**Hand-over after customer visit: compact wired keyboard**

The customer fits out offices for people who type all day: translators, programmers, claims staff. They want a wired mechanical keyboard of the compact kind, with function keys, arrows and a few navigation keys but no number pad. They expect to take 30,000 a year. It is a middle-priced product: it has to feel solid, but it is no showpiece.

**Where it lives**
- Dry indoor desks. Spill protection is not asked for.
- It is pushed back under a monitor stand: 350 mm clear between the feet, 50 mm under the shelf (keyboard at its flattest). Depth at most 170 mm, to leave room for the wrists.
- It moves from desk to desk, picked up by its ends. At most 900 g.

**What it must do**
- Three slopes, set by finger without a tool: the flattest under 6°, the steepest at least 11°. A palm leaning on the keys with 50 N at the steepest slope must neither break nor fold anything.
- A click that can be felt and heard, at 45 to 70 gf. The same soft feel over the whole field, without a hollow ring.
- Wide keys go down level wherever they are struck.
- Keys held together all register. Every key is lit, in any colour.
- The user can change a worn switch or cap at the desk, without soldering.

**What it must fit**
- Common cross-stem switches and caps: 19.05 mm pitch, 14.0 mm square opening, 5.0 mm from the switch's seat to the circuit, 4 mm stroke.
- One USB-C lead at the rear, with a plug grip of up to 12.35 x 6.5 mm. At most 500 mA at 5 V.

**Our means**
We have moulding, a toolroom, sheet cutting, board assembly and hand assembly lines. Regular suppliers cover stamping, die casting, extrusion, machining, wire and springs, rubber, circuit boards, painting, printing and standard hardware.

---

## What the desk decides

The monitor stand fixes the width. The mass limit rules out heavy metal parts. The 50 N palm is the worst load on the stand: near a rear corner key, almost all of it goes through one leg. The same softness everywhere, and no ring, decide how the keys are carried.

| Choice | Option | At the brief's limits | Result |
|---|---|---|---|
| Key field | Usual layout without number pad, 18.25 units | 18.25 x 19.05 = 348 mm, 2 mm left for the whole case | Out |
| | Closed-up layout, 16.5 units | 314 mm, in a 330 mm case | **Taken**, 82 keys |
| Carrying the keys | Plate screwed to the case | Stiff at each screw, soft between; passes sound to the case | Out |
| | Plate floating between soft gaskets | Even support; 16 small pieces more | **Taken** |
| Plate, about 35 cm³ | Steel | 278 g, which takes the keyboard to about 1,000 g | Out |
| | Glass epoxy (FR-4) | 65 g | **Taken** |
| Slopes | One leg with two stops | Half open, its foot is in front of the pivot, so weight folds it | Out |
| | Short leg nested in a long one | Both feet end up behind the pivot | **Taken** |
| USB port | Own small board and a lead | Two more pieces and two connectors | Out |
| | On a tongue of the main board | Moves with the floating stack, so its window needs room | **Taken** |

## A stack that floats

Switches clip into a 1.5 mm plate whose top is 5.0 mm above the board. Thirteen soldered spacer nuts, 3.5 mm high, tie plate and board together, two of them beside the port. A 3.5 mm foam fills the gap.

Eight tabs on the plate carry gaskets above and below, each 20 x 4 x 3 mm. The seats in the case are 5.9 mm apart. Less the plate, that leaves 2.2 mm per gasket, a squeeze of 0.8/3 = 27%. An error of 0.2 mm in the seats moves this between 23 and 30%. I estimate that the stack gives 0.1 mm under 10 N; this is to be tested.

Pockets guide the tabs with 0.5 mm of play on each side. The port window is 14 x 8.5 mm, which leaves at least 0.8 mm all round the largest plug grip. A saddle in the base, about 0.7 mm under the port, catches a hard knock on the plug.

## A case that closes from below

The bezel forms the deck and wraps down the front and rear. The base forms the floor and ends. Eight screws from below pull the bezel's bosses onto towers in the base. This hard contact, not the screw torque, sets the gaskets' squeeze.

The deck slopes 4.75°. Shallow recesses in the ends, 1.2 mm deep, give the fingers an edge when the keyboard is lifted.

## Two legs in one pocket

The long leg turns in the base and the short leg on the long one's pins. Both swing 120° to one flat in the base. With the front pads this gives 7.9° and 12.5°.

With the long leg open, its foot touches 13.5 mm behind the pivot, so weight presses it against the stop. Under 50 N, the lever from the foot to the middle of the arms, level with the stop's edge, is 9.1 mm. The two arms, each 3.5 x 7 mm, see 50 x 9.1 / 56 mm³ = 8 MPa, which is low for ABS. Each leg stands on an acetal tip in the corner between crossbar and lip, and weight pushes it into that corner. Glue does not hold on acetal, so two six-sided pegs, 2.1 mm over their edges, are pressed into 2 mm round holes in the lip.

Leaf springs in the pocket's roof click over cams on the legs' heels. Each is 20 mm long, 11.9 wide and 2.8 thick. A lift of 1.05 mm takes 2,300 x 11.9 x 2.8³ x 1.05 / (4 x 20³) = 20 N, at a strain of 1.1%. At both rests the springs are slack, so they do not creep.

## Wide keys that stay level

The four keys of two units or more get a wire stabiliser: sliders 23.8 mm apart, or 100 mm under the space bar, joined by a 1.6 mm wire. Housings clipped into the plate would save eight screws, but pulling a cap could lift them out. Mine hook under the board and are screwed to it.

## Circuit and light

A matrix of 6 x 15 lines covers the 82 keys, with a diode at each so that held keys do not produce false ones. The usual USB keyboard report has room for only six keys besides the modifiers, so the firmware sends one bit for each key instead: 82 bits, or 11 of the 64 bytes in a full-speed packet. Sockets take the switch pins without solder. One column of six lamps is lit at a time: 6 x 3 colours x 19 mA = 342 mA. With the controller, I expect about 400 mA.

## Materials and processes

At 30,000 a year, moulds pay for every shaped plastic piece.

| Piece | Material | Process | What it asks of the shape |
|---|---|---|---|
| Base | ABS | Injection moulding | Draft, thin ribs, a slide at each end for the recesses |
| Bezel | ABS | Injection moulding | Even 2.8 mm wall, drafted windows, a slide for the port |
| Legs | ABS | Injection moulding | Pins on the parting line; slides for the short leg's eyes |
| Leg tips | Acetal | Injection moulding | Draft that follows the seat, pegs that grip by their edges, no sharp edge on the desk |
| Keycaps, 13 shapes | Acetal | Injection moulding, laser marking | Sloping sides, cored post, close socket |
| Stabiliser housings | PA6 | Injection moulding | Side slides for claws and hook |
| Stabiliser sliders | Acetal | Injection moulding | Parted through the wire lips |
| Stabiliser wires | Stainless steel 304 | Wire bending | Both arms in one plane |
| Plate | FR-4, no copper | Drilled and routed | Inside corners R0.5 |
| Main board | FR-4 | Etched, drilled, assembled | Large parts underneath, clear of the foam |
| Gaskets, dampers | Foam | Die-cut | Flat outlines, webs of 4 mm or so |
| Pads | Rubber | Die-cut | Flat outlines |

Acetal bears rubbing by fingers and shrinks about 2%, which the cap moulds must allow for. It takes ink badly, so the caps are of a laser-marking grade, on which the beam leaves light legends. Neither our own lines nor our regular suppliers cover laser marking, so a supplier for it is still to be found.

**Bought:** clicky switches (55 gf at 2 mm), sockets, spacer nuts, M2 x 5 plate screws, and one 2.2 x 8 tapping screw for both case and stabilisers.

## Order of assembly

1. Solder sockets and nuts to the board. Fit sliders and wires in the stabiliser housings, hook these into the board and screw them from below.
2. Lay on the plate foam and plate. Press in the four corner switches, which line up plate and board, then drive the plate screws.
3. Press in the other switches and stick on the gaskets.
4. Press the tips into the legs. Put pads, long legs, short legs and case foam in the base.
5. Lower in the stack, put on the bezel and drive the case screws from below.
6. Press on the caps.

## Check against the brief

| Target | Verdict |
|---|---|
| 350 mm between feet, 170 deep, 50 high | Met: 330 x 154 x 41 mm |
| At most 900 g | Met: about 800 g |
| Picked up by its ends | To be tested: the recesses are only 1.2 mm deep |
| Three slopes, under 6° to at least 11° | Met: 4.75°, 7.9°, 12.5° |
| Set by finger | To be tested: about 5 N to open and 7 N to fold, estimated |
| 50 N palm | To be tested: the long leg's arms bear it, and a palm that also pushes to the rear folds the leg only at a friction above 0.60, against about 0.2 at the tips, but the stack may sink onto the case foam |
| Click, 45 to 70 gf | Met by the switch: 55 gf |
| Soft, even feel, no ring | To be tested |
| Wide keys level | To be tested: a wire arm has 0.25 mm of play in its slider at rest, 0.7 pressed |
| Keys held together | To be tested: a diode at each key keeps out false ones, and the firmware reports all 82 at once |
| Every key lit | To be tested: a colour lamp under each key, but the caps are dark, so light comes out only round them |
| Switch and cap changed without solder | Met: sockets and press-on caps |
| Standard switches and caps | Met: 19.05, 14.0, 5.0 and 4 mm |
| USB-C plug | Not shown: 0.8 mm beside the largest grip, which the play of the tabs (0.5) and of the bezel's bosses (0.3) can use up, with nothing left for errors in moulding and soldering; before release the window must grow or the play shrink |
| At most 500 mA | To be tested: about 400 mA worked out |
| Middle price | Not costed |

Pushing the keyboard back while leaning on it can fold a leg: if friction at the foot exceeds 0.60 on the long leg, or 0.37 on the short one, only the detent holds, and rubber on a desk can reach 0.8. The leg tips are therefore of acetal, at about 0.2, with which weight keeps both legs against their stop. Before release, tests must show that the legs hold under a palm that leans and pushes, and that the front pads alone keep the keyboard from sliding.

Weak spots that I accept:
- The stabiliser wires snap in lightly. The plate, 0.2 mm over the claws, keeps them in.
- The gaskets' squeeze is modest for foam. They carry the stack and seal nothing.
- The base's mould has delicate shut-offs and some sharp inside corners, and room for a screwdriver spindle is tight.
- Row tracks break the ground behind the USB pair, which full-speed USB bears.

Still open: the caps' legends are marked on the surface only, so the lamps do not shine through them. The customer must say whether light round the caps will do; if not, the caps need legends that let light through.

design.py (build123d, millimetres) builds the pieces and their assembly, and ends with product, the parts list, where each made piece names the folder of its shop programs. Its other words: bodies: what moves as one, the first standing still; joins: how the copies of a body hold; joints: a tree, each at 0 in the pose drawn; holds_by: the pair that keeps a setting, or hand, or load; lifted: off the floor for this move; stops: copies that meet at the end of a range; loops: pins that close a linkage; followers: pushed along until they touch; order: each copy with the way it comes from, and how far; show: about six seconds of the product at work; along: threaded on before the wire is fixed; limbs: a latch, tab or flap that bends as part of its piece; yearly: how many are made in a year; spec: the ratings, loads, sizes and flows of such a product; turn: leaves its place by turning; aside: pushed off its place meanwhile. Part 1 of 2:

FILE: design.py
"""Wired 75% mechanical keyboard: 82 hot-swap keys on a gasket-mounted plate, in a two-piece wedge case.

The pieces are drawn as the typist sees them: X to the right, Y to the rear.
"""

from collections import namedtuple
from functools import cache
from math import atan2, copysign, cos, degrees, hypot, radians, sin, tan

from build123d import *


# Case
LENGTH = 330
SLOPE = 4.75  # of the deck, the bezel's top face
DECK_Z = 26  # its height in the middle
DECK_REAR, DECK_FRONT = 70.2, -76
UNDERSIDE, HEM_Z = 1.2, 1.7
SKIRT_LEAN = 8.5
BEZEL_WALL, BEZEL_R, SKIRT_R = 2.8, 7.5, 1.5
SEAM, BASE_EDGE_R = 0.2, 0.6
DRAFT, FINE_DRAFT = 1, 0.5
WINDOW_MARGIN = 1.5
COLLAR_WALL, COLLAR_DEPTH = 1.2, 5
RECESS_REAR, RECESS_FRONT, RECESS_TOP = 54.2, -61, -16.5  # on the deck's axes
RECESS_R, RECESS_DEPTH, RECESS_BEVEL, RECESS_FLANK = 4, 1.2, 2.8, 0.8
FLOOR, END_WALL, WALL, RIB = 2.5, 2.8, 2, 1.2
FLOOR_Z = UNDERSIDE + FLOOR
FLOOR_RIB_X, FLOOR_RIB_FRONT, FLOOR_RIB_H = (-64, 0, 64), -25, 3.6
PAD_SIZE, PAD_T, PAD_R = (30, 9), 2, 2
PAD_SPOTS = [(x, y) for x in (-140, 140) for y in (67.5, -66)]  # far enough forward to carry the front on the long legs

# Keys
UNIT, STROKE = 19.05, 4
KEYS_WIDE = 16.5
NUMBER_ROW_Y = 25
ISLAND = 0.25  # units between blocks of keys
ROWS = [  # cap profile, units in front of the number row, keys as name:width (_ is a gap)
    ("R1", -1 - ISLAND, "Esc _:0.25 F1 F2 F3 F4 _:0.25 F5 F6 F7 F8 _:0.25 F9 F10 F11 F12 _:0.25 Print _:0.5 Delete"),
    ("R1", 0, "Grave 1 2 3 4 5 6 7 8 9 0 Minus Equal Backspace:2 _:0.5 Home"),
    ("R2", 1, "Tab:1.5 Q W E R T Y U I O P LBracket RBracket Backslash:1.5 _:0.5 PageUp"),
    ("R3", 2, "Caps:1.75 A S D F G H J K L Semicolon Quote Enter:2.25 _:0.5 PageDown"),
    ("R4", 3, "LShift:2.25 Z X C V B N M Comma Dot Slash RShift:1.75 _:0.25 Up _:0.25 End"),
    ("R4", 4, "LCtrl:1.25 Meta:1.25 LAlt:1.25 Space:6.25 RAlt:1.25 Fn:1.25 _:0.75 Left Down Right"),
]
ARROWS, HOMING_KEYS = ("Up", "Left", "Down", "Right"), ("F", "J")
CORNER_KEYS = ("Esc", "Delete", "LCtrl", "Right")  # their switches line plate and board up before the two are screwed together

# Keycaps
CAP_Z = -0.5  # the rim, from the deck
CAP_GAP, CAP_WALL, CAP_ROOF = 1, 1.3, 1.5
CAP_REAR_IN, CAP_FRONT_IN, CAP_SIDE_IN = 0.6, 3.3, 2.8
CAP_RIM_R, CAP_TOP_R, CAP_EDGE_R, CAP_DISH = 0.8, 1.4, 0.3, 0.6
CAP_HEIGHTS = {"R1": (11.3, 10.9), "R2": (8.5, 10), "R3": (8, 9.8), "R4": (7.9, 10.9), "space": (7.4, 9.8)}  # rear, front
POST_D, POST_Z = 5.6, 0.6
HOMING_BAR, HOMING_H, HOMING_Y = (5, 1.2), 0.5, -4.5
CROSS, CROSS_ARMS, CROSS_H, CROSS_LEAD = 4, (1.3, 1.1), 3.6, 0.4  # MX-type stem: the arm along X is the thicker
CROSS_PLAY, CROSS_GRIP, CRUSH_R, CRUSH_AT = 0.1, 0.1, 0.25, 1.35  # the cap's socket and its crush ribs

# Floating stack, heights from the deck
LAMINATE, PLATE_T = 1.6, 1.5  # the plate is a board's core without copper, as MX-type clips need
PLATE_TOP = -6.5
BOARD_TOP = PLATE_TOP - 5  # MX-type plate mount
STACK_GAP = PLATE_TOP - PLATE_T - BOARD_TOP
STACK_MARGIN, CUTOUT, ROUTER_R = 2, 14, 0.5
GASKET_SIZE, GASKET_T, GASKET_SQUEEZE = (20, 4), 3, 0.8
GASKET_X, GASKET_Y = (-140, -45, 45, 140), (64.4, -70.4)
GASKET_RIBS, GASKET_RIB_PITCH, TAB_W, TAB_PLAY = 4, 5.5, 22, 0.5
UPPER_SEAT = PLATE_TOP + GASKET_T - GASKET_SQUEEZE
LOWER_SEAT = PLATE_TOP - PLATE_T - GASKET_T + GASKET_SQUEEZE
PLATE_FOAM_T, CASE_FOAM_T, FOAM_WEB, CASE_FOAM_SIZE = 3.5, 2, 4, (320, 118)
NUT_D, NUT_HOLE, NUT_SPIGOT_H, M2_CLEAR = 4.35, 3, 1.4, 2.4
NUT_SPOTS = [(1.125, -1.25), (5.375, -1.25), (15.25, -1.25), (1.375, 1), (13.625, 1), (15.375, 3.25),
             (1.25, 4), (8.25, 4), (11.25, 4)]  # in the wide gaps of a row: units from the left, row
MIDDLE_NUT_SPOTS, MIDDLE_NUT_Y = (5.5, 10.5), -3.15  # where three switches meet
PORT_X, PORT_MOUTH_Y, PORT_SHELL_H, PORT_TONGUE = 4.75, 69.5, 3.2, 28  # USB-C receptacle
PORT_NUT_X, PORT_NUT_Y, PORT_SAG = 9.5, 63.5, 1.2  # a spacer on each side of it, and the base's wall close under it
PORT_WINDOW = (14, 8.5)  # takes a USB-C plug's 12.35 x 6.5 grip

# Screws: one size for case and stabilisers
SCREW_D, SCREW_L, SCREW_PILOT, SCREW_CLEAR, SCREW_ROOM = 2.2, 8, 1.7, 2.6, 5
BOSS_D, TOWER_D, TOWER_SEAT, PILOT_DEPTHS = 4.8, 8.2, 2, (13, 11.5)
SCREW_X, TOWER_TOPS, BOSS_PLAY = (-159, -64, 64, 159), (15.5, 6), 0.3

# MX-type switch and hot-swap socket
SWITCH_BODY, SWITCH_FLANGE, SWITCH_TOP, SWITCH_H = 13.9, 15.6, 10.5, 6.6
STEM_SIZE, STEM_H = (7.2, 5.8), 5
SWITCH_PINS, PIN_D, PIN_L = [(-3.81, 2.54), (2.54, 5.08)], 1, 3.3
CENTRE_HOLE, SOCKET_HOLE, PEG_HOLE, PEG_X = 4, 3, 1.7, 5.08
KEY_HOLES = {CENTRE_HOLE: [(0, 0)], SOCKET_HOLE: SWITCH_PINS, PEG_HOLE: [(-PEG_X, 0), (PEG_X, 0)]}
LAMP_Y, LAMP_WINDOW = -5.08, (7, 2.8)  # over an 0805 lamp of 2 x 1.3
SOCKET_H, SOCKET_PADS = 1.85, [(-7, 2.54), (5.7, 5.08)]

# Stabilisers, MX-type board mount, heights from the board
SHORT_SPAN, LONG_SPAN = 23.8, 100
STAB_SCREW_Y, STAB_SCREW_HOLE, STAB_PEG_Y = 6.985, 3.05, -8.255
STAB_CUTOUT, STAB_CUTOUT_FRONT = (7, 18), -8.2
STAB_W, STAB_D, STAB_H, STAB_SIDE_H = 6.4, 8.4, 10.5, 7.3
STAB_FOOT, STAB_BOSS_H, CLAW_X, CLAW_BARB = 0.7, 6.6, 2.2, 0.6
SPIGOT_D, HOOK_D, HOOK_CATCH, HOOK_T, HOOK_TILT = 2.95, 3.8, 0.6, 0.9, 25
SLIDER_SIZE, SLIDER_PLAY, SLIDER_LIFT = (4, 6), (0.6, 0.4), 0.3
LUG_L, LUG_H, SLIDER_EYE_Z, LIP_D, LIP_PITCH, ARM_SLOT = 1.2, 1.6, 2.15, 1, 3.3, 2.2
WIRE_D, WIRE_R, WIRE_ARM, WIRE_PLAY = 1.6, 2.1, 11, 0.1
STAB_FRONT = STAB_PEG_Y - CENTRE_HOLE / 2 - 0.2
WIRE_Z = STAB_FOOT + WIRE_PLAY + WIRE_D / 2
SLIDER_H = CAP_Z + POST_Z - BOARD_TOP - STROKE - SLIDER_LIFT
EYE_RISE = SLIDER_LIFT + STROKE + SLIDER_EYE_Z - WIRE_Z
WIRE_REST = degrees(atan2(EYE_RISE, -STAB_PEG_Y))
WIRE_SWING = WIRE_REST - degrees(atan2(EYE_RISE - STROKE, -STAB_PEG_Y))

# Tilt legs
LEG_X, LEG_Y, LEG_T, LEG_PIN = (-130, 130), 54, 7, 4
LEG_Z = FLOOR_Z + LEG_PIN / 2
LEG_SWING, LEG_PLAY, LEG_ARM, LEG_BAR, STOP_LAND = 120, 0.25, 3.5, 4, 2
PIN_PLAY, PIN_CATCH, EYE_CATCH, EYE_SLIT = 0.1, 1, 0.6, 8
TIP_SIZE, GRIP_L, GRIP_T, NAIL_GAP, CARRIER = (14, 4, 5), 5.5, 1.5, 3.5, 2.5
TIP_PEG_X, TIP_HOLE, TIP_PEG_GRIP = (-4, 4), 2, 0.05  # six-sided pegs, whose edges grip in round holes
LONG_LEG_W, SHORT_LEG_L = 40, 9  # lengths run from the pivot to the tip's seat
LONG_LEG_L = SHORT_LEG_L + GRIP_L + NAIL_GAP + LEG_BAR
CAM_CORNERS, CAM_R = ((3.75, -8), (3.6, 68.5)), 0.8  # radius and angle of the corner that holds a leg open, and folded
SPRING_L, SPRING_T, SPRING_SLOT, NOSE_R, NOSE_H = 20, 2.8, 1.2, 0.9, 1.2
POCKET_L, SCOOP_Y, SCOOP_SLOPE = 46, 28, 22
SHORT_LEG_W = LONG_LEG_W - 2 * (LEG_ARM + LEG_PLAY)
POCKET_W = LONG_LEG_W + 2 * LEG_PLAY
PIN_SLOT_L = POCKET_W + 2 * WALL + 0.4
SPRING_PITCH = (POCKET_W - SPRING_SLOT) / 3
POCKET_TOP = LEG_Z + LEG_T / 2 + LEG_PLAY
POCKET_REAR = LEG_Y + LEG_T / 2 / sin(radians(LEG_SWING)) + (LEG_Z - UNDERSIDE - STOP_LAND) * tan(radians(LEG_SWING - 90))

DECK = Pos(0, 0, DECK_Z) * Rot(SLOPE, 0, 0)
DECK_SIDE = Plane(DECK * Plane.YZ.location)
ON_MIN = (Align.CENTER, Align.CENTER, Align.MIN)
ON_MAX = (Align.CENTER, Align.CENTER, Align.MAX)
Key = namedtuple("Key", "name row profile units homing x y span")


def lay_out():
    keys = []
    for row, (profile, forward, line) in enumerate(ROWS):
        left = -KEYS_WIDE / 2
        for name, _, width in (word.partition(":") for word in line.split()):
            units = float(width or 1)
            y = NUMBER_ROW_Y - (forward + ISLAND * (name in ARROWS)) * UNIT
            span = LONG_SPAN if name == "Space" else SHORT_SPAN if units >= 2 else 0
            if name != "_":
                keys.append(Key(name, row, "space" if name == "Space" else profile, units, name in HOMING_KEYS, (left + units / 2) * UNIT, y, span))
            left += units
    return keys


KEYS = lay_out()
KEY_SPOTS = [(k.x, k.y) for k in KEYS]
LONG_KEYS = [k for k in KEYS if k.span]
STABS = [(k.x + side * k.span / 2, k.y) for k in LONG_KEYS for side in (-1, 1)]
ROW_NUTS = [((u - KEYS_WIDE / 2) * UNIT, NUMBER_ROW_Y - row * UNIT) for u, row in NUT_SPOTS]
MIDDLE_NUTS = [((u - KEYS_WIDE / 2) * UNIT, MIDDLE_NUT_Y) for u in MIDDLE_NUT_SPOTS]
NUTS = [*ROW_NUTS, *MIDDLE_NUTS, *[(PORT_X + side * PORT_NUT_X, PORT_NUT_Y) for side in (-1, 1)]]
GASKETS = [(x, y) for y in GASKET_Y for x in GASKET_X]
WALL_Y = [(DECK * Pos(0, y, LOWER_SEAT)).position.Y for y in GASKET_Y]
SCREWS = [(x, y, top) for y, top in zip(WALL_Y, TOWER_TOPS) for x in SCREW_X]
SEAT_RIB_X = [x + (i - (GASKET_RIBS - 1) / 2) * GASKET_RIB_PITCH for x in GASKET_X for i in range(GASKET_RIBS)]
PORT_Z = (DECK * Pos(PORT_X, PORT_MOUTH_Y, BOARD_TOP - LAMINATE - PORT_SHELL_H / 2)).position.Z


def deck_plane(height):
    return Plane(DECK).offset(height)


def key_field(keys, margin):
    """The area that these keys take, with a margin."""
    with BuildSketch() as field:
        for k in keys:
            with Locations((k.x, k.y)):
                Rectangle(k.units * UNIT + 2 * margin, UNIT + 2 * margin)
    return field.sketch


def leaning_outline(rear, front, top, radius):
    """A side outline on the deck's axes: top parallel to the deck, flanks leaning like the skirts."""
    depth = 2 * DECK_Z
    spread = depth * tan(radians(SKIRT_LEAN))
    with BuildSketch() as outline:
        Polygon((front - spread, top - depth), (rear + spread, top - depth), (rear, top), (front, top), align=None)
        fillet(outline.vertices().group_by(Axis.Y)[-1], radius)
    return outline.sketch


@cache
def wedge(inset):
    """The case's body, with top, front and rear set in."""
    step = inset * tan(radians(45 - SKIRT_LEAN / 2))
    with BuildPart() as body:
        with BuildSketch(DECK_SIDE):
            add(leaning_outline(DECK_REAR - step, DECK_FRONT + step, -inset, BEZEL_R - inset))
        extrude(amount=LENGTH, both=True)
        with BuildSketch(Plane.XY.offset(UNDERSIDE)):
            Rectangle(LENGTH, LENGTH)
        extrude(amount=2 * DECK_Z, taper=FINE_DRAFT, mode=Mode.INTERSECT)
    return body.part


@cache
def window_plugs(margin, rise=1):
    """The key windows, set out by a margin and drafted along Z, from the collars' lower edge up through the deck."""
    with BuildPart() as plugs:
        for window in key_field(KEYS, WINDOW_MARGIN + margin).faces():
            top = deck_plane(rise) * window
            drop = COLLAR_DEPTH + rise
            foot = offset(window, -drop * tan(radians(DRAFT)), kind=Kind.INTERSECTION, mode=Mode.PRIVATE).face()
            foot = Pos(0, 0, -drop / cos(radians(SLOPE))) * (deck_plane(rise) * foot)
            loft([top, foot], ruled=True)
    return plugs.part


def make_bezel():
    with BuildPart() as bezel:
        # Screw bosses, gasket ribs and window collars
        for y in GASKET_Y:
            for xs, size in ((SEAT_RIB_X, (RIB + 0.2, 2 * GASKET_SIZE[1])), (GASKET_X, (GASKET_SIZE[0], RIB + 0.2))):
                with BuildSketch(Plane(origin=(DECK * Pos(0, y, -1)).position)):
                    with Locations([(x, 0) for x in xs]):
                        Rectangle(*size)
                extrude(amount=-COLLAR_DEPTH, taper=DRAFT)
        split(bisect_by=deck_plane(UPPER_SEAT))
        with Locations(SCREWS):
            Cone(BOSS_D / 2, BOSS_D / 2 + DECK_Z * tan(radians(FINE_DRAFT)), DECK_Z, align=ON_MIN)
        add(window_plugs(COLLAR_WALL))
        add(wedge(BEZEL_WALL / 2), mode=Mode.INTERSECT)
        # Deck and skirts
        with BuildPart() as shell:
            add(wedge(0))
            add(wedge(BEZEL_WALL), mode=Mode.SUBTRACT)
            split(bisect_by=Plane.XY.offset(HEM_Z))
            hems = shell.edges().filter_by(Axis.X).group_by(Axis.Z)[0].sort_by(Axis.Y)
            fillet([hems[0], hems[-1]], SKIRT_R)
        add(window_plugs(0), mode=Mode.SUBTRACT)
        for y, top, depth in zip(WALL_Y, TOWER_TOPS, PILOT_DEPTHS):
            with Locations([(x, y, top) for x in SCREW_X]):
                Cone(SCREW_PILOT / 2 + 0.03, SCREW_PILOT / 2 - 0.1, depth, align=ON_MIN, mode=Mode.SUBTRACT)
        with BuildSketch(Plane.XZ.offset(-PORT_MOUTH_Y + 2)):
            with Locations((PORT_X, PORT_Z)):
                RectangleRounded(*PORT_WINDOW, 3)
        extrude(amount=-10, taper=-DRAFT, mode=Mode.SUBTRACT)
    return bezel.part


@cache
def leg_pocket(share):
    """The room for a pair of legs about X = 0, with a finger scoop in front, grown by a share of its walls."""
    wall, roof = share * WALL, share * SPRING_T
    with BuildPart() as pocket:
        with BuildSketch(Plane.XY.offset(UNDERSIDE)):
            with Locations((0, POCKET_REAR - POCKET_L / 2)):
                RectangleRounded(POCKET_W + 2 * wall + 0.4, POCKET_L + 2 * wall, 1 + wall)
        extrude(amount=POCKET_TOP + roof - UNDERSIDE, taper=DRAFT)
        split(bisect_by=Plane(Pos(0, SCOOP_Y, POCKET_TOP) * Rot(SCOOP_SLOPE, 0, 0)).offset(roof), keep=Keep.BOTTOM)
    return pocket.part


def spring_slots():
    """Slots that part a pocket's roof into three leaf springs, and room for the legs' cams before and behind their noses."""
    with BuildPart() as slots:
        with BuildSketch(Plane.XY.offset(POCKET_TOP - 1)):
            with Locations((0, LEG_Y - SPRING_L)):
                with GridLocations(SPRING_PITCH, 0, 4, 1):
                    SlotOverall(SPRING_L + 2 * SPRING_SLOT, SPRING_SLOT, rotation=90, align=(Align.MIN, Align.CENTER))
            with Locations((0, LEG_Y + NOSE_R)):
                Rectangle(POCKET_W, 2 * SPRING_SLOT, align=(Align.CENTER, Align.MIN))
        extrude(amount=SPRING_T + 2)
        with BuildSketch(Plane.YZ):
            with Locations((LEG_Y, POCKET_TOP)):
                Polygon((-4 * NOSE_H, 0), (NOSE_R, 0), (NOSE_R, NOSE_H), (-2 * NOSE_H, NOSE_H), align=None)
        extrude(amount=POCKET_W / 2, both=True)
    return slots.part


def spring_noses():
    """The round noses at the springs' ends, which the legs' cams click past."""
    with BuildPart() as noses:
        with BuildSketch(Plane.YZ):
            with Locations((LEG_Y, LEG_Z + LEG_T / 2)):
                SlotOverall(SPRING_T, 2 * NOSE_R, rotation=90, align=(Align.MIN, Align.CENTER))
        nose = extrude(amount=(SPRING_PITCH - SPRING_SLOT) / 2, both=True, mode=Mode.PRIVATE)
        with GridLocations(SPRING_PITCH, 0, 3, 1):
            add(nose)
    return noses.part


def pin_slot():
    """The arch in which a long leg's pins turn, open to the underside."""
    with BuildPart() as slot:
        with BuildSketch(Plane.YZ):
            with Locations((LEG_Y, LEG_Z + PIN_PLAY)):
                Circle(LEG_PIN / 2 + PIN_PLAY)
                Trapezoid(LEG_PIN + 2 * PIN_PLAY + 0.25, LEG_T, 90 - DRAFT, align=(Align.CENTER, Align.MAX))
        extrude(amount=PIN_SLOT_L / 2, both=True)
    return slot.part

def make_base():
    with BuildPart() as base:
        # Front and rear walls, with pockets that seat the gaskets and guide the plate's tabs, and a saddle under the port
        with BuildSketch(Plane.XY.offset(FLOOR_Z)):
            with Locations([(0, y) for y in WALL_Y]):
                Rectangle(LENGTH, WALL + 0.3)
        extrude(amount=DECK_Z, taper=FINE_DRAFT)
        with BuildSketch(Plane.XY.offset(FLOOR_Z)):
            with Locations([(x, y + copysign(RIB, y)) for x in SEAT_RIB_X for y in WALL_Y]):
                Rectangle(RIB + 0.3, GASKET_SIZE[1] + 2 * RIB)
        extrude(amount=DECK_Z, taper=FINE_DRAFT)
        split(bisect_by=deck_plane(PLATE_TOP - 0.5), keep=Keep.BOTTOM)
        with BuildPart(mode=Mode.SUBTRACT):
            for y in GASKET_Y:
                with BuildSketch(Plane(origin=(DECK * Pos(0, y, PLATE_TOP - PLATE_T)).position - (0, 0, GASKET_T))):
                    with Locations([(x, 0) for x in GASKET_X]):
                        Rectangle(TAB_W + 2 * TAB_PLAY, GASKET_SIZE[1] + 2 * TAB_PLAY)
                extrude(amount=2 * GASKET_T, taper=-DRAFT)
            split(bisect_by=deck_plane(LOWER_SEAT))
        with BuildSketch(Plane.XZ.offset(-WALL_Y[0])):
            with Locations((PORT_X, PORT_Z - PORT_SHELL_H / 2 - PORT_SAG)):
                Trapezoid(PORT_TONGUE + 4, DECK_Z, 90 + DRAFT, align=(Align.CENTER, Align.MIN))
        extrude(amount=WALL, both=True, mode=Mode.SUBTRACT)
        # Screw towers under notches that pilot the bezel's bosses, floor ribs and leg pockets
        for y, top in zip(WALL_Y, TOWER_TOPS):
            with Locations([(x, y, top) for x in SCREW_X]):
                Cone(BOSS_D / 2 + BOSS_PLAY, BOSS_D / 2 + BOSS_PLAY + DECK_Z * tan(radians(DRAFT)), DECK_Z, align=ON_MIN, mode=Mode.SUBTRACT)
                Cone(TOWER_D / 2 + (top - UNDERSIDE) * tan(radians(DRAFT)), TOWER_D / 2, top - UNDERSIDE, align=ON_MAX)
        with BuildSketch(Plane.XY.offset(FLOOR_Z)):
            with Locations([(x, FLOOR_RIB_FRONT) for x in FLOOR_RIB_X]):
                Rectangle(RIB + 0.2, WALL_Y[0] - FLOOR_RIB_FRONT, align=(Align.CENTER, Align.MIN))
        extrude(amount=FLOOR_RIB_H, taper=DRAFT)
        with Locations([(x, 0) for x in LEG_X]):
            add(leg_pocket(1))
        # Floor and end walls
        with BuildPart():
            with Locations((0, 0, UNDERSIDE)):
                Box(LENGTH, LENGTH, 2 * DECK_Z, align=ON_MIN)
            with BuildSketch(Plane.XY.offset(FLOOR_Z)):
                Rectangle(LENGTH - 2 * END_WALL, 2 * LENGTH)
            extrude(amount=2 * DECK_Z, taper=-FINE_DRAFT, mode=Mode.SUBTRACT)
        add(wedge(BEZEL_WALL + SEAM), mode=Mode.INTERSECT)
        # Finger recesses
        with BuildPart(mode=Mode.SUBTRACT):
            with BuildSketch(DECK_SIDE.offset(LENGTH / 2)):
                add(leaning_outline(RECESS_REAR, RECESS_FRONT, RECESS_TOP, RECESS_R))
            with BuildSketch(DECK_SIDE.offset(LENGTH / 2 - RECESS_DEPTH)):
                add(leaning_outline(RECESS_REAR - RECESS_FLANK, RECESS_FRONT + RECESS_FLANK, RECESS_TOP - RECESS_BEVEL, RECESS_R))
            loft(ruled=True)
            mirror(about=Plane.YZ)
        fillet([e for e in base.faces().sort_by(Axis.Z)[0].outer_wire().edges() if e.length < LENGTH / 2], BASE_EDGE_R)
        # Hollows in the underside
        with BuildPart(mode=Mode.SUBTRACT):
            with Locations([(x, 0) for x in LEG_X]):
                add(leg_pocket(0))
                add(pin_slot())
                add(spring_slots())
            with Locations([Pos(x, LEG_Y, LEG_Z) * Rot(LEG_SWING, 0, 0) for x in LEG_X]):  # the flat on which the open legs stop
                Box(POCKET_W, 2 * LEG_T, LEG_T, align=(Align.CENTER, Align.MAX, Align.CENTER))
            with BuildSketch(Plane.XY.offset(UNDERSIDE)):
                with Locations(PAD_SPOTS):
                    RectangleRounded(PAD_SIZE[0] + 0.4, PAD_SIZE[1] + 0.4, PAD_R)
            extrude(amount=PAD_T - UNDERSIDE, taper=DRAFT)
            for y, top in zip(WALL_Y, TOWER_TOPS):
                depth = top - TOWER_SEAT - UNDERSIDE
                with Locations([(x, y, UNDERSIDE) for x in SCREW_X]):
                    Cone(SCREW_ROOM / 2 + depth * tan(radians(DRAFT)), SCREW_ROOM / 2, depth, align=ON_MIN)
                    Cylinder(SCREW_CLEAR / 2, top - UNDERSIDE, align=ON_MIN)
        with Locations([(x, 0) for x in LEG_X]):
            add(spring_noses())
    return base.part


def leg(width, length, window_w, window_x, cam_w):
    """A leg about its pivot: arms with a detent cam on the heel, a crossbar, and a lip for the finger that also backs the tip."""
    with BuildPart() as body:
        with BuildSketch():
            with Locations((0, -length - GRIP_L)):
                RectangleRounded(width, length + GRIP_L + 2 * LEG_T, 2, align=(Align.CENTER, Align.MIN))
            with Locations([(x, LEG_BAR - length) for x in window_x]):
                RectangleRounded(window_w, length + 3 * LEG_T, 1, align=(Align.CENTER, Align.MIN), mode=Mode.SUBTRACT)
        extrude(amount=LEG_T, taper=DRAFT)
        mirror(about=Plane.XY)
        with BuildPart(mode=Mode.INTERSECT):
            with BuildSketch(Plane.YZ):
                top, seat = LEG_T / 2, GRIP_T - LEG_T / 2
                Polygon((0, -top), (0, top), (0.05 - length, top), (-length, seat), (-2 * length, seat), (-2 * length, -top), align=None)
                Circle(LEG_T / 2)
            extrude(amount=width, both=True)
            with BuildSketch(Plane.YZ):
                Polygon((0, 0), *[(r * cos(radians(a)), r * sin(radians(a))) for r, a in CAM_CORNERS], align=None)
                offset(amount=CAM_R)
            extrude(amount=cam_w / 2, both=True)
        with Locations([(x, -length - TIP_SIZE[1] / 2, GRIP_T - LEG_T / 2) for x in TIP_PEG_X]):  # holes for the tip's pegs
            Cylinder(TIP_HOLE / 2, 3 * GRIP_T, mode=Mode.SUBTRACT)
    return body.part


def make_long_leg():
    inner, outer = SHORT_LEG_W / 2 - LEG_ARM, PIN_SLOT_L / 2 + PIN_CATCH
    with BuildPart() as long_leg:
        add(leg(LONG_LEG_W, LONG_LEG_L, LONG_LEG_W - 2 * LEG_ARM, [0], POCKET_W))
        # Pins: the outer ends snap over the base's floor, the inner ends carry the short leg
        with BuildPart():
            with BuildSketch(Plane.YZ.offset(inner)):
                Circle(LEG_PIN / 2)
            extrude(amount=outer - inner)
            with BuildSketch(Plane.XZ):
                Polygon((outer, 0.4), (outer, LEG_PIN), (outer - 2.7, LEG_PIN), align=None)
            extrude(amount=LEG_PIN, both=True, mode=Mode.SUBTRACT)
            # Lugs behind the short leg's lip stop that leg, and carry it along when this one opens
            with Locations((SHORT_LEG_W / 2, -SHORT_LEG_L - GRIP_L / 2, GRIP_T - LEG_T / 2 + PIN_PLAY)):
                Box(CARRIER + 1, CARRIER + 1, CARRIER, align=ON_MIN)
            mirror(about=Plane.YZ)
    return long_leg.part


def leg_eye():
    """The slit eye that snaps on a pin of the long leg."""
    with BuildSketch(Plane.YZ) as eye:
        Circle(LEG_PIN / 2 + PIN_PLAY)
        Rectangle(LEG_T, LEG_PIN - EYE_CATCH, align=(Align.MIN, Align.CENTER))
        SlotOverall(EYE_SLIT, RIB)
    return eye.sketch


def make_short_leg():
    window = (SHORT_LEG_W - 3 * LEG_ARM) / 2
    with BuildPart() as short_leg:
        # The middle arm carries the cam, the outer arms the eyes
        add(leg(SHORT_LEG_W, SHORT_LEG_L, window, [side * (window + LEG_ARM) / 2 for side in (-1, 1)], 2 * LEG_ARM))
        extrude(Pos(LEG_ARM, 0) * leg_eye(), amount=SHORT_LEG_W, dir=(1, 0, 0), mode=Mode.SUBTRACT)
        extrude(Pos(-LEG_ARM, 0) * leg_eye(), amount=SHORT_LEG_W, dir=(-1, 0, 0), mode=Mode.SUBTRACT)
        with BuildSketch(Plane.XY.offset(LEG_T / 2)):  # cored out where the arms meet the crossbar
            with Locations([(side * (SHORT_LEG_W - LEG_BAR) / 2, LEG_BAR / 2 - SHORT_LEG_L) for side in (-1, 0, 1)]):
                Circle(LEG_BAR / 2 - RIB)
        extrude(amount=GRIP_T - LEG_T, taper=DRAFT, mode=Mode.SUBTRACT)
    return short_leg.part


def make_leg_tip():
    with BuildPart() as tip:
        with BuildSketch():
            RectangleRounded(*TIP_SIZE[:2], 0.5)
        extrude(amount=TIP_SIZE[2], taper=-FINE_DRAFT)  # follows the leg's seat
        fillet(tip.faces().sort_by(Axis.Z)[-1].edges(), 0.2)
        with BuildSketch():
            with Locations([(x, 0) for x in TIP_PEG_X]):
                RegularPolygon(TIP_HOLE / 2 + TIP_PEG_GRIP, 6)
        extrude(amount=0.2 - GRIP_T, taper=DRAFT)
    return tip.part


def make_pad():
    with BuildPart() as pad:
        with BuildSketch():
            RectangleRounded(*PAD_SIZE, PAD_R)
        extrude(amount=PAD_T)
    return pad.part


def make_gasket():
    with BuildPart() as gasket:
        with BuildSketch():
            RectangleRounded(*GASKET_SIZE, 0.5)
        extrude(amount=GASKET_T)
    return gasket.part


def make_case_foam():
    with BuildPart() as foam:
        with BuildSketch():
            RectangleRounded(*CASE_FOAM_SIZE, 3)
            with Locations([(x, FLOOR_RIB_FRONT - 1) for x in FLOOR_RIB_X]):
                RectangleRounded(FOAM_WEB, LENGTH, 1, align=(Align.CENTER, Align.MIN), mode=Mode.SUBTRACT)
            with Locations([(x, POCKET_REAR - POCKET_L - WALL - 1) for x in LEG_X]):
                RectangleRounded(PIN_SLOT_L + 3, LENGTH, 3, align=(Align.CENTER, Align.MIN), mode=Mode.SUBTRACT)
        extrude(amount=CASE_FOAM_T)
    return foam.part


def stack_outline(tabs=()):
    """The outline of plate, foam and board, with tabs (x, y of the tip, width)."""
    reach = UNIT / 2 + STACK_MARGIN
    with BuildSketch() as outline:
        for keys in ([k for k in KEYS if k.name not in ARROWS], [k for k in KEYS if k.name in ARROWS]):
            xs, ys = [k.x for k in keys], [k.y for k in keys]
            with Locations((min(xs) - reach, min(ys) - reach)):
                Rectangle(max(xs) - min(xs) + 2 * reach, max(ys) - min(ys) + 2 * reach, align=Align.MIN)
        for x, y, width in tabs:
            with Locations((x, y / 2)):
                Rectangle(width, abs(y))
        fillet(outline.vertices(), 1)
    return outline.sketch


def make_plate():
    with BuildPart() as plate:
        with BuildSketch():
            tabs = [(x, y + copysign(GASKET_SIZE[1] / 2, y), TAB_W) for x, y in GASKETS]
            add(stack_outline([*tabs, (PORT_X, PORT_NUT_Y + NUT_HOLE, PORT_TONGUE)]))
            with BuildSketch(mode=Mode.SUBTRACT) as cutouts:
                with Locations(KEY_SPOTS):
                    Rectangle(CUTOUT, CUTOUT)
                with Locations([(x, y + STAB_CUTOUT_FRONT) for x, y in STABS]):
                    Rectangle(*STAB_CUTOUT, align=(Align.CENTER, Align.MIN))
                with Locations([(k.x, k.y) for k in LONG_KEYS if k.span == SHORT_SPAN]):
                    Rectangle(SHORT_SPAN, CUTOUT)
                fillet(cutouts.vertices(), ROUTER_R)
            with Locations(NUTS):
                Circle(M2_CLEAR / 2, mode=Mode.SUBTRACT)
        extrude(amount=PLATE_T)
    return plate.part


def make_plate_foam():
    window = UNIT - FOAM_WEB - 0.05
    with BuildPart() as foam:
        with BuildSketch():
            add(stack_outline())
            with Locations(KEY_SPOTS):
                RectangleRounded(window, window, 0.5, mode=Mode.SUBTRACT)
            for k in LONG_KEYS:
                with Locations((k.x, k.y)):
                    Rectangle(k.span + STAB_W + 2, UNIT + FOAM_WEB + 1.4, mode=Mode.SUBTRACT)
            with Locations(ROW_NUTS):
                Rectangle(UNIT, window, mode=Mode.SUBTRACT)
            with Locations([(x - UNIT / 4, y) for x, y in MIDDLE_NUTS]):
                Rectangle(window, UNIT / 2, mode=Mode.SUBTRACT)
        extrude(amount=PLATE_FOAM_T)
    return foam.part


def make_board():
    with BuildPart() as board:
        with BuildSketch():
            add(stack_outline([(PORT_X, PORT_MOUTH_Y - 1, PORT_TONGUE)]))
            holes = [(d, [(x + u, y + v) for x, y in KEY_SPOTS for u, v in spots]) for d, spots in KEY_HOLES.items()]
            holes += [(d, [(x, y + v) for x, y in STABS]) for d, v in ((CENTRE_HOLE, STAB_PEG_Y), (STAB_SCREW_HOLE, STAB_SCREW_Y))]
            for d, spots in [*holes, (NUT_HOLE, NUTS)]:
                with Locations(spots):
                    Circle(d / 2, mode=Mode.SUBTRACT)
        extrude(amount=LAMINATE)
    return board.part


def stem_cross():
    """The MX-type stem cross, with a lead-in."""
    with BuildPart() as cross:
        for size in ((CROSS, CROSS_ARMS[0]), (CROSS_ARMS[1], CROSS)):
            with BuildSketch(Plane.XY.offset(CROSS_H - CROSS_LEAD)) as arm:
                Rectangle(*size)
            extrude(amount=CROSS_LEAD, taper=20)
            extrude(arm.sketch, amount=CROSS_LEAD - CROSS_H)
    return cross.part


def cap_top(profile):
    """The plane through the edges of a cap's top, and the top's depth in it."""
    rear_h, front_h = CAP_HEIGHTS[profile]
    run, rise = UNIT - CAP_GAP - CAP_REAR_IN - CAP_FRONT_IN, rear_h - front_h
    return Plane(Pos(0, (CAP_FRONT_IN - CAP_REAR_IN) / 2, (rear_h + front_h) / 2) * Rot(degrees(atan2(rise, run)), 0, 0)), hypot(run, rise)


def cap_body(profile, units, wall, roof):
    """A cap's outside, or with wall and roof its hollow: four sloping sides under a dished or crowned top."""
    width, depth = units * UNIT - CAP_GAP, UNIT - CAP_GAP
    top, top_d = cap_top(profile)
    top_w = width - 2 * CAP_SIDE_IN
    crowned = profile == "space"
    with BuildPart() as body:
        with BuildSketch():
            RectangleRounded(width - 2 * wall, depth - 2 * wall, CAP_RIM_R)
        with BuildSketch(top.offset(CAP_DISH * crowned + 0.05)):
            RectangleRounded(top_w - 2 * wall, top_d - 2 * wall, CAP_TOP_R - wall / 2)
        loft(ruled=True)
        chord = top_d if crowned else top_w
        radius = chord**2 / (8 * CAP_DISH) + CAP_DISH / 2
        with Locations(top):
            if crowned:
                with Locations((0, 0, CAP_DISH - radius - roof)):
                    Cylinder(radius, 2 * width, rotation=(0, 90, 0), mode=Mode.INTERSECT)
            else:
                with Locations((0, 0, radius - CAP_DISH - roof)):
                    Cylinder(radius, 2 * depth, rotation=(90, 0, 0), mode=Mode.SUBTRACT)
        fillet(body.faces().sort_by(Axis.Z)[-1].edges(), CAP_EDGE_R)
    return body.part


@cache
def cap_post():
    """A post whose cross socket grips the stem with eight crush ribs and is cored on up to the roof."""
    high = max(map(max, CAP_HEIGHTS.values()))
    with BuildPart() as post:
        Cone(POST_D / 2, POST_D / 2 + high * tan(radians(FINE_DRAFT)), high, align=ON_MIN)
        for arm, turn in zip(CROSS_ARMS, (0, 90)):
            socket_end = Plane(Pos(0, 0, CROSS_H) * Rot(0, 0, turn))
            with BuildSketch(socket_end):
                Rectangle(CROSS + CROSS_PLAY, arm + CROSS_PLAY)
                with GridLocations(2 * CRUSH_AT, arm - CROSS_GRIP + 2 * CRUSH_R, 2, 2):
                    Circle(CRUSH_R, mode=Mode.SUBTRACT)
            extrude(amount=-CROSS_H, mode=Mode.SUBTRACT)
            with BuildSketch(socket_end):
                Rectangle(CROSS, arm - CROSS_GRIP)
            extrude(amount=high, taper=FINE_DRAFT, mode=Mode.SUBTRACT)
    return post.part


def make_keycap(profile, units, homing=False):
    span = next(k.span for k in KEYS if (k.profile, k.units) == (profile, units))
    with BuildPart() as cap:
        with Locations([(x, 0, POST_Z) for x in sorted({-span / 2, 0, span / 2})]):
            add(cap_post())
        add(cap_body(profile, units, CAP_WALL / 2, CAP_ROOF / 2), mode=Mode.INTERSECT)
        with BuildPart():
            add(cap_body(profile, units, 0, 0))
            add(cap_body(profile, units, CAP_WALL, CAP_ROOF), mode=Mode.SUBTRACT)
        if homing:  # the bar by which a touch typist finds F and J
            with BuildSketch(cap_top(profile)[0].offset(-CAP_DISH - 0.1)):
                with Locations((0, HOMING_Y)):
                    SlotOverall(*HOMING_BAR)
            extrude(amount=HOMING_H + 0.1, taper=20)
    return cap.part


def slider_bore():
    """The slider's guide, with a blind groove behind it whose roof stops the slider's lugs."""
    width, depth = (size + play for size, play in zip(SLIDER_SIZE, SLIDER_PLAY))
    with BuildPart() as bore:
        for reach, height in ((0, STAB_SIDE_H), (LUG_L, 2 * SLIDER_LIFT + STROKE + LUG_H)):
            with BuildSketch():
                with Locations((0, reach / 2)):
                    Rectangle(width, depth + reach)
            extrude(amount=height, taper=FINE_DRAFT)
    return bore.part


def make_stabiliser_housing():
    seat = WIRE_D / 2 + WIRE_PLAY
    with BuildPart() as housing:
        # Tower and foot
        with BuildSketch():
            with Locations((0, LUG_L / 2)):
                Rectangle(STAB_W, STAB_D + LUG_L)
        extrude(amount=STAB_H, taper=FINE_DRAFT)
        with BuildSketch():
            Rectangle(STAB_W - 0.2, -STAB_FRONT, align=(Align.CENTER, Align.MAX))
        extrude(amount=STAB_FOOT)
        # Screw boss, with a spigot that fills the board's hole
        with BuildSketch():
            with Locations((0, STAB_SCREW_Y)):
                Circle(BOSS_D / 2)
        extrude(amount=STAB_BOSS_H, taper=FINE_DRAFT)
        with Locations((0, STAB_SCREW_Y)):
            Cone(SPIGOT_D / 2 - 0.02, SPIGOT_D / 2, LAMINATE - 0.2, align=ON_MAX)
            Cylinder(SCREW_PILOT / 2, 2 * STAB_BOSS_H, mode=Mode.SUBTRACT)
        # Half a peg in the front hole, with a toe that hooks under the board
        with BuildPart():
            with Locations((0, STAB_PEG_Y)):
                Cylinder(HOOK_D / 2, LAMINATE + 0.1 + HOOK_T, align=ON_MAX)
            with Locations((0, STAB_PEG_Y - CENTRE_HOLE / 2 - HOOK_CATCH, -LAMINATE - 0.1)):
                Cylinder(SPIGOT_D / 2, HOOK_T, align=(Align.CENTER, Align.MIN, Align.MAX))
            split(bisect_by=Plane.XZ.offset(0.3 - STAB_PEG_Y))
        # A claw on each side springs over the wire; the plate then keeps it from opening
        with BuildPart():
            with BuildSketch(Plane.YZ.offset(CLAW_X)):
                with Locations((STAB_PEG_Y, WIRE_Z + seat)):
                    root = -STAB_PEG_Y - STAB_D / 2 + 0.2
                    Polygon((root, 0), (root, 1.4), (1.4, 0.8), (-1.9, 0.8), (-1.9, 0), (-seat - 0.3, -CLAW_BARB), (-seat, -CLAW_BARB), (-seat, 0), align=None)
                with Locations((STAB_PEG_Y + seat, 0)):
                    Rectangle(0.9, WIRE_Z + 0.2, align=Align.MIN)
            extrude(amount=STAB_W / 2 - 0.1 - CLAW_X)
            mirror(about=Plane.YZ)
        # Bore for the slider, slot for the wire's arm, room for the cap's post
        add(slider_bore(), mode=Mode.SUBTRACT)
        with Locations((0, -STAB_D / 2, STAB_FOOT)):
            Box(ARM_SLOT, STAB_D / 2, STAB_H, align=ON_MIN, mode=Mode.SUBTRACT)
        with BuildSketch(Plane.XY.offset(STAB_SIDE_H)):
            Rectangle(2 * STAB_W, SLIDER_SIZE[1] + SLIDER_PLAY[1])
        extrude(amount=STAB_H, taper=-FINE_DRAFT, mode=Mode.SUBTRACT)
    return housing.part

def make_stabiliser_slider():
    with BuildPart() as slider:
        # Two cheeks under a shoulder, each with a lug at the rear that stops it in the housing
        Box(*SLIDER_SIZE, SLIDER_H, align=ON_MIN)
        Box(SLIDER_SIZE[0], SLIDER_SIZE[1] / 2 + LUG_L, LUG_H, align=(Align.CENTER, Align.MIN, Align.MIN))
        Box(ARM_SLOT, 2 * SLIDER_SIZE[1], SLIDER_H - RIB, align=ON_MIN, mode=Mode.SUBTRACT)
        # The wire's arm lies between two round lips
        with BuildSketch(Plane.YZ):
            with Locations((0, SLIDER_EYE_Z - LIP_PITCH / 2)):
                Circle(LIP_D / 2)
            with Locations((0, SLIDER_EYE_Z + LIP_PITCH / 2 - LIP_D / 2)):
                SlotOverall(SLIDER_H - SLIDER_EYE_Z - LIP_PITCH / 2, LIP_D, rotation=90, align=(Align.MIN, Align.CENTER))
        extrude(amount=ARM_SLOT / 2, both=True)
        with Locations((0, 0, SLIDER_H)):
            add(stem_cross())
    return slider.part


def make_stabiliser_wire(span):
    with BuildPart() as wire:
        with BuildLine() as path:
            FilletPolyline((-span / 2, WIRE_ARM), (-span / 2, 0), (span / 2, 0), (span / 2, WIRE_ARM), radius=WIRE_R)
        with BuildSketch(Plane(origin=(-span / 2, WIRE_ARM), z_dir=(0, 1, 0))):
            Circle(WIRE_D / 2)
        sweep(path=path.line)
    return wire.part


def make_switch():
    """The fixed part of a bought MX-type switch, on the plate's top."""
    depth = PLATE_TOP - BOARD_TOP
    with BuildPart() as switch:
        with BuildSketch():
            RectangleRounded(SWITCH_BODY, SWITCH_BODY, 1)
        with BuildSketch(Plane.XY.offset(SWITCH_H)):
            RectangleRounded(SWITCH_TOP, SWITCH_TOP, 1)
        loft()
        Box(SWITCH_FLANGE, SWITCH_FLANGE, 1, align=ON_MIN)
        with BuildSketch():
            RectangleRounded(SWITCH_BODY, SWITCH_BODY, 1)
        extrude(amount=-depth)
        with BuildSketch(Plane.YZ):  # clips under the plate
            with Locations((0, -PLATE_T - 0.1)):
                Trapezoid(CUTOUT + 0.7, 1, 65, rotation=180, align=(Align.CENTER, Align.MIN))
        extrude(amount=1.8, both=True)
        with Locations((0, 0, -depth)):
            Cylinder(CENTRE_HOLE / 2 - 0.08, PIN_L, align=ON_MAX)
            with Locations(SWITCH_PINS):
                Cylinder(PIN_D / 2, PIN_L, align=ON_MAX)
        with Locations((0, LAMP_Y)):
            Box(*LAMP_WINDOW, 3 * SWITCH_H, mode=Mode.SUBTRACT)
        with Locations((0, 0, SWITCH_H - STEM_H - STROKE)):
            Box(STEM_SIZE[0] + 0.1, STEM_SIZE[1] + 0.1, 2 * SWITCH_H, align=ON_MIN, mode=Mode.SUBTRACT)
            Box(STEM_SIZE[0] + 1.6, 2.2, STROKE + 2, align=ON_MIN, mode=Mode.SUBTRACT)
    return switch.part


def make_stem():
    """The switch's moving part, below and above its shoulder."""
    with BuildPart() as stem:
        with Locations((0, 0, -STEM_H)):
            Box(*STEM_SIZE, STEM_H, align=ON_MIN)
            Box(STEM_SIZE[0] + 1.4, 2, 2, align=ON_MIN)
        add(stem_cross())
    return stem.part


def make_socket():
    """A bought hot-swap socket, under the board and about its key's centre."""
    with BuildPart() as socket:
        with BuildSketch():
            Polygon((-5.8, 1), (-2.2, 1), (-1, 3), (4.5, 3), (4.5, 7), (-4, 7), (-5.8, 5), align=None)
            with Locations(SOCKET_PADS):
                Rectangle(2.6, 1.7)
        extrude(amount=-SOCKET_H)
        with Locations(SWITCH_PINS):
            Cylinder(SOCKET_HOLE / 2 - 0.05, LAMINATE - 0.3, align=ON_MIN)
            Box(2 * PIN_D, PIN_D - 0.02, 2 * PIN_L, mode=Mode.SUBTRACT)  # the gap between a contact's two sprung leaves
    return socket.part


def make_solder_nut():
    with BuildPart() as nut:
        Cylinder(NUT_D / 2, STACK_GAP, align=ON_MIN)
        Cylinder(NUT_HOLE / 2 - 0.1, NUT_SPIGOT_H, align=ON_MAX)
        Cylinder(1, 2 * STACK_GAP, mode=Mode.SUBTRACT)
    return nut.part


def make_screw(d, length, head_d, head_h, point):
    with BuildPart() as screw:
        with BuildSketch(Plane.XZ):
            Polygon((0, -length), (d / 2 - point / 2, -length), (d / 2, point - length), (d / 2, 0), (head_d / 2, 0),
                    (head_d / 2, head_h / 2), (head_d / 3, head_h), (0, head_h), align=None)
        revolve(axis=Axis.Z)
    return screw.part


CASE = Rot(0, 0, 90)
STACK = CASE * DECK
OVER = Rot(180, 0, 0)
CAP_KINDS = {k: f"Keycap {k.profile} {k.units:g}u" + " homing" * k.homing for k in KEYS}


def on_stack(part, spots, height, turn=Rot()):
    return [STACK * Pos(x, y, height) * turn * part for x, y in spots]


def keycaps(profile, units, homing=False):
    kind = profile, units, homing
    return on_stack(make_keycap(*kind), [(k.x, k.y) for k in KEYS if (k.profile, k.units, k.homing) == kind], CAP_Z)


def wires(span):
    return on_stack(make_stabiliser_wire(span), [(k.x, k.y + STAB_PEG_Y) for k in KEYS if k.span == span], BOARD_TOP + WIRE_Z, Rot(WIRE_REST, 0, 0))


if __name__ == "__main__":
    long_leg, short_leg, tip, pad, gasket = make_long_leg(), make_short_leg(), make_leg_tip(), make_pad(), make_gasket()
    screw = make_screw(SCREW_D, SCREW_L, 4.2, 1.8, 1.8)
    assembly = Compound(children=[
        CASE * make_base(),  # Base-1
        CASE * make_bezel(),  # Bezel-1
        *[CASE * Pos(x, y, top - TOWER_SEAT) * OVER * screw for x, y, top in SCREWS],  # Case screw
        *[CASE * Pos(x, y) * pad for x, y in PAD_SPOTS],  # Pad
        *[CASE * Pos(x, LEG_Y, LEG_Z) * long_leg for x in LEG_X],  # Long leg
        *[CASE * Pos(x, LEG_Y, LEG_Z) * short_leg for x in LEG_X],  # Short leg
        *[CASE * Pos(x, LEG_Y - length - TIP_SIZE[1] / 2, LEG_Z - LEG_T / 2 + GRIP_T) * tip for length in (LONG_LEG_L, SHORT_LEG_L) for x in LEG_X],  # Leg tip
        CASE * Pos(0, 0, FLOOR_Z) * make_case_foam(),  # Case foam-1
        STACK * Pos(0, 0, BOARD_TOP - LAMINATE) * make_board(),  # Board-1
        STACK * Pos(0, 0, BOARD_TOP) * make_plate_foam(),  # Plate foam-1
        STACK * Pos(0, 0, PLATE_TOP - PLATE_T) * make_plate(),  # Plate-1
        *on_stack(make_solder_nut(), NUTS, BOARD_TOP),  # Solder nut
        *on_stack(make_screw(2, 5, 3.5, 0.8, 0.3), NUTS, PLATE_TOP),  # Plate screw
        *on_stack(gasket, GASKETS, PLATE_TOP),  # Gasket
        *on_stack(gasket, GASKETS, PLATE_TOP - PLATE_T, OVER),  # Gasket
        *on_stack(make_socket(), KEY_SPOTS, BOARD_TOP - LAMINATE),  # Socket
        *on_stack(make_switch(), KEY_SPOTS, PLATE_TOP),  # Switch
        *on_stack(make_stem(), KEY_SPOTS, PLATE_TOP + SWITCH_H),  # Switch stem
        *on_stack(make_stabiliser_housing(), STABS, BOARD_TOP),  # Stabiliser housing
        *on_stack(make_stabiliser_slider(), STABS, BOARD_TOP + SLIDER_LIFT + STROKE),  # Stabiliser slider
        *on_stack(screw, [(x, y + STAB_SCREW_Y) for x, y in STABS], BOARD_TOP - LAMINATE, OVER),  # Stabiliser screw
        *wires(SHORT_SPAN),  # Short wire
        *wires(LONG_SPAN),  # Long wire
        *keycaps("R1", 1),  # Keycap R1 1u
        *keycaps("R1", 2),  # Keycap R1 2u
        *keycaps("R2", 1),  # Keycap R2 1u
        *keycaps("R2", 1.5),  # Keycap R2 1.5u
        *keycaps("R3", 1),  # Keycap R3 1u
        *keycaps("R3", 1, homing=True),  # Keycap R3 1u homing
        *keycaps("R3", 1.75),  # Keycap R3 1.75u
        *keycaps("R3", 2.25),  # Keycap R3 2.25u
        *keycaps("R4", 1),  # Keycap R4 1u
        *keycaps("R4", 1.25),  # Keycap R4 1.25u
        *keycaps("R4", 1.75),  # Keycap R4 1.75u
        *keycaps("R4", 2.25),  # Keycap R4 2.25u
        *keycaps("space", 6.25),  # Keycap space 6.25u
    ])


def copies(name, count):
    return [f"{name}-{i + 1}" for i in range(count)]


def point(frame, x, y, z):
    return list((frame * Pos(x, y, z)).position)


def way(x, y, z):
    """A direction on the deck's axes."""
    return list(Vector(point(STACK, x, y, z)) - STACK.position)


UP, DOWN, ALONG = way(0, 0, 1), way(0, 0, -1), way(1, 0, 0)
SWITCHES, STEMS, SOCKETS = (dict(zip(KEYS, copies(name, len(KEYS)))) for name in ("Switch", "Switch stem", "Socket"))
CAPS = {k: f"{CAP_KINDS[k]}-{[CAP_KINDS[j] for j in KEYS[:i + 1]].count(CAP_KINDS[k])}" for i, k in enumerate(KEYS)}
WIRES = dict(zip(LONG_KEYS, copies("Short wire", len(LONG_KEYS) - 1) + ["Long wire-1"]))
SLIDERS, HOUSINGS = ({k: [f"{name}-{2 * i + 1}", f"{name}-{2 * i + 2}"] for i, k in enumerate(LONG_KEYS)} for name in ("Stabiliser slider", "Stabiliser housing"))
GASKET_COPIES = copies("Gasket", 2 * len(GASKETS))
LEGS = {f"{kind.lower()} leg {i + 1}": [f"{kind} leg-{i + 1}", f"Leg tip-{2 * j + i + 1}"] for j, kind in enumerate(("Long", "Short")) for i in range(len(LEG_X))}
KEY_SWITCH = "MX-type clicky key switch, with return spring, 4 mm stroke, 55 gf at 2 mm, 12 V 10 mA, lamp window 7 x 2.8, stem arms 1.3 and 1.1"
SPRINGS = {f"detent {i} {name}": (x + side * SPRING_PITCH, f"{kind} leg-{i}") for i, x in enumerate(LEG_X, 1)
           for name, side, kind in (("left", -1, "Long"), ("middle", 0, "Short"), ("right", 1, "Long"))}

product = {
    "name": "Wired 75% mechanical keyboard",
    "yearly": 30000,
    "pieces": {
        "Base": {"folder": "base", "material": "ABS", "finish": "#eeece6 plastic"},
        "Bezel": {"folder": "bezel", "material": "ABS", "finish": "#202226 plastic"},
        "Long leg": {"folder": "long_leg", "material": "ABS", "finish": "#eeece6 plastic"},
        "Short leg": {"folder": "short_leg", "material": "ABS", "finish": "#eeece6 plastic"},
        "Leg tip": {"folder": "leg_tip", "material": "acetal (POM)", "finish": "black plastic"},  # slippery, so that a push to the rear does not fold the leg
        "Pad": {"folder": "pad", "material": "rubber", "finish": "black rubber"},
        "Gasket": {"folder": "gasket", "material": "foam", "finish": "black foam"},  # microcellular rubber, about 0.1 MPa at a quarter's squeeze
        "Case foam": {"folder": "case_foam", "material": "foam", "finish": "black foam"},
        "Plate foam": {"folder": "plate_foam", "material": "foam", "finish": "black foam"},
        # Plate and board wear black solder mask
        "Plate": {"folder": "plate", "material": "FR4", "finish": "black plastic"},
        "Board": {"folder": "board", "material": "FR4", "finish": "black plastic"},
        "Stabiliser housing": {"folder": "stabiliser_housing", "material": "PA6", "finish": "black plastic"},
        "Stabiliser slider": {"folder": "stabiliser_slider", "material": "acetal (POM)", "finish": "white plastic"},
        "Short wire": {"folder": "short_wire", "material": "stainless steel 304", "finish": "stainless steel"},
        "Long wire": {"folder": "long_wire", "material": "stainless steel 304", "finish": "stainless steel"},
        **{name: {"folder": name.lower().replace(" ", "_").replace(".", "_"), "material": "acetal (POM)", "finish": "#33373b plastic"} for name in CAP_KINDS.values()},
        # Only the switch's top is clear PC, its bottom is nylon; the socket is nylon round two bronze contacts
        "Switch": {"bought": KEY_SWITCH, "material": "PC", "finish": "clear", "grams": 1.4},
        "Switch stem": {"bought": KEY_SWITCH, "material": "acetal (POM)", "finish": "#1f7fd6 plastic", "grams": 0.4},
        "Socket": {"bought": "MX-type hot-swap socket, two tinned contacts", "material": "phosphor bronze", "finish": "black plastic", "grams": 0.2},
        "Solder nut": {"bought": "surface-mount spacer nut M2 x 3.5, tinned", "material": "brass C360", "finish": "tin", "grams": 0.4,
                       "threads": [{"male": False, "d": 2, "pitch": 0.4, "from": [0, 0, STACK_GAP], "to": [0, 0, -NUT_SPIGOT_H]}]},
        "Plate screw": {"bought": "thin-head screw M2 x 5, head 3.5 x 0.8, cross recess, locking patch", "material": "cold-heading steel C10C", "finish": "zinc steel", "grams": 0.15,
                        "threads": [{"male": True, "d": 2, "pitch": 0.4, "from": [0, 0, 0], "to": [0, 0, -5]}]},
        "Stabiliser screw": {"bought": f"TAPPING {SCREW_D}x{SCREW_L}"},
        "Case screw": {"bought": f"TAPPING {SCREW_D}x{SCREW_L}"},
    },
    "bodies": {
        "case": ["Base-1"],  # with the stack, which gives about 0.1 mm on its gaskets under 10 N
        **{f"key {k.name}": [STEMS[k], CAPS[k], *SLIDERS.get(k, [])] for k in KEYS},
        **{f"wire {k.name}": [WIRES[k]] for k in LONG_KEYS},
        **LEGS,
    },
    "joins": [
        # What is glued has a self-adhesive back
        *[[pad, "Base-1", "glue"] for pad in copies("Pad", len(PAD_SPOTS))],
        ["Case foam-1", "Base-1", "glue"],
        *[[tip, leg, "press"] for leg, tip in LEGS.values()],
        *[[gasket, "Plate-1", "glue"] for gasket in GASKET_COPIES],
        *[[part, "Board-1", "solder"] for part in [*SOCKETS.values(), *copies("Solder nut", len(NUTS))]],
        *[[SWITCHES[k], "Plate-1", "snap"] for k in KEYS],
        *[[SWITCHES[k], SOCKETS[k], "press"] for k in KEYS],  # sprung contacts grip the pins
        *[[CAPS[k], stem, "press"] for k in KEYS for stem in [STEMS[k], *SLIDERS.get(k, [])]],
        *[[WIRES[k], housing, "snap"] for k in LONG_KEYS for housing in HOUSINGS[k]],
        *[[f"Long leg-{i}", other, "snap"] for i in (1, 2) for other in ("Base-1", f"Short leg-{i}")],
    ],
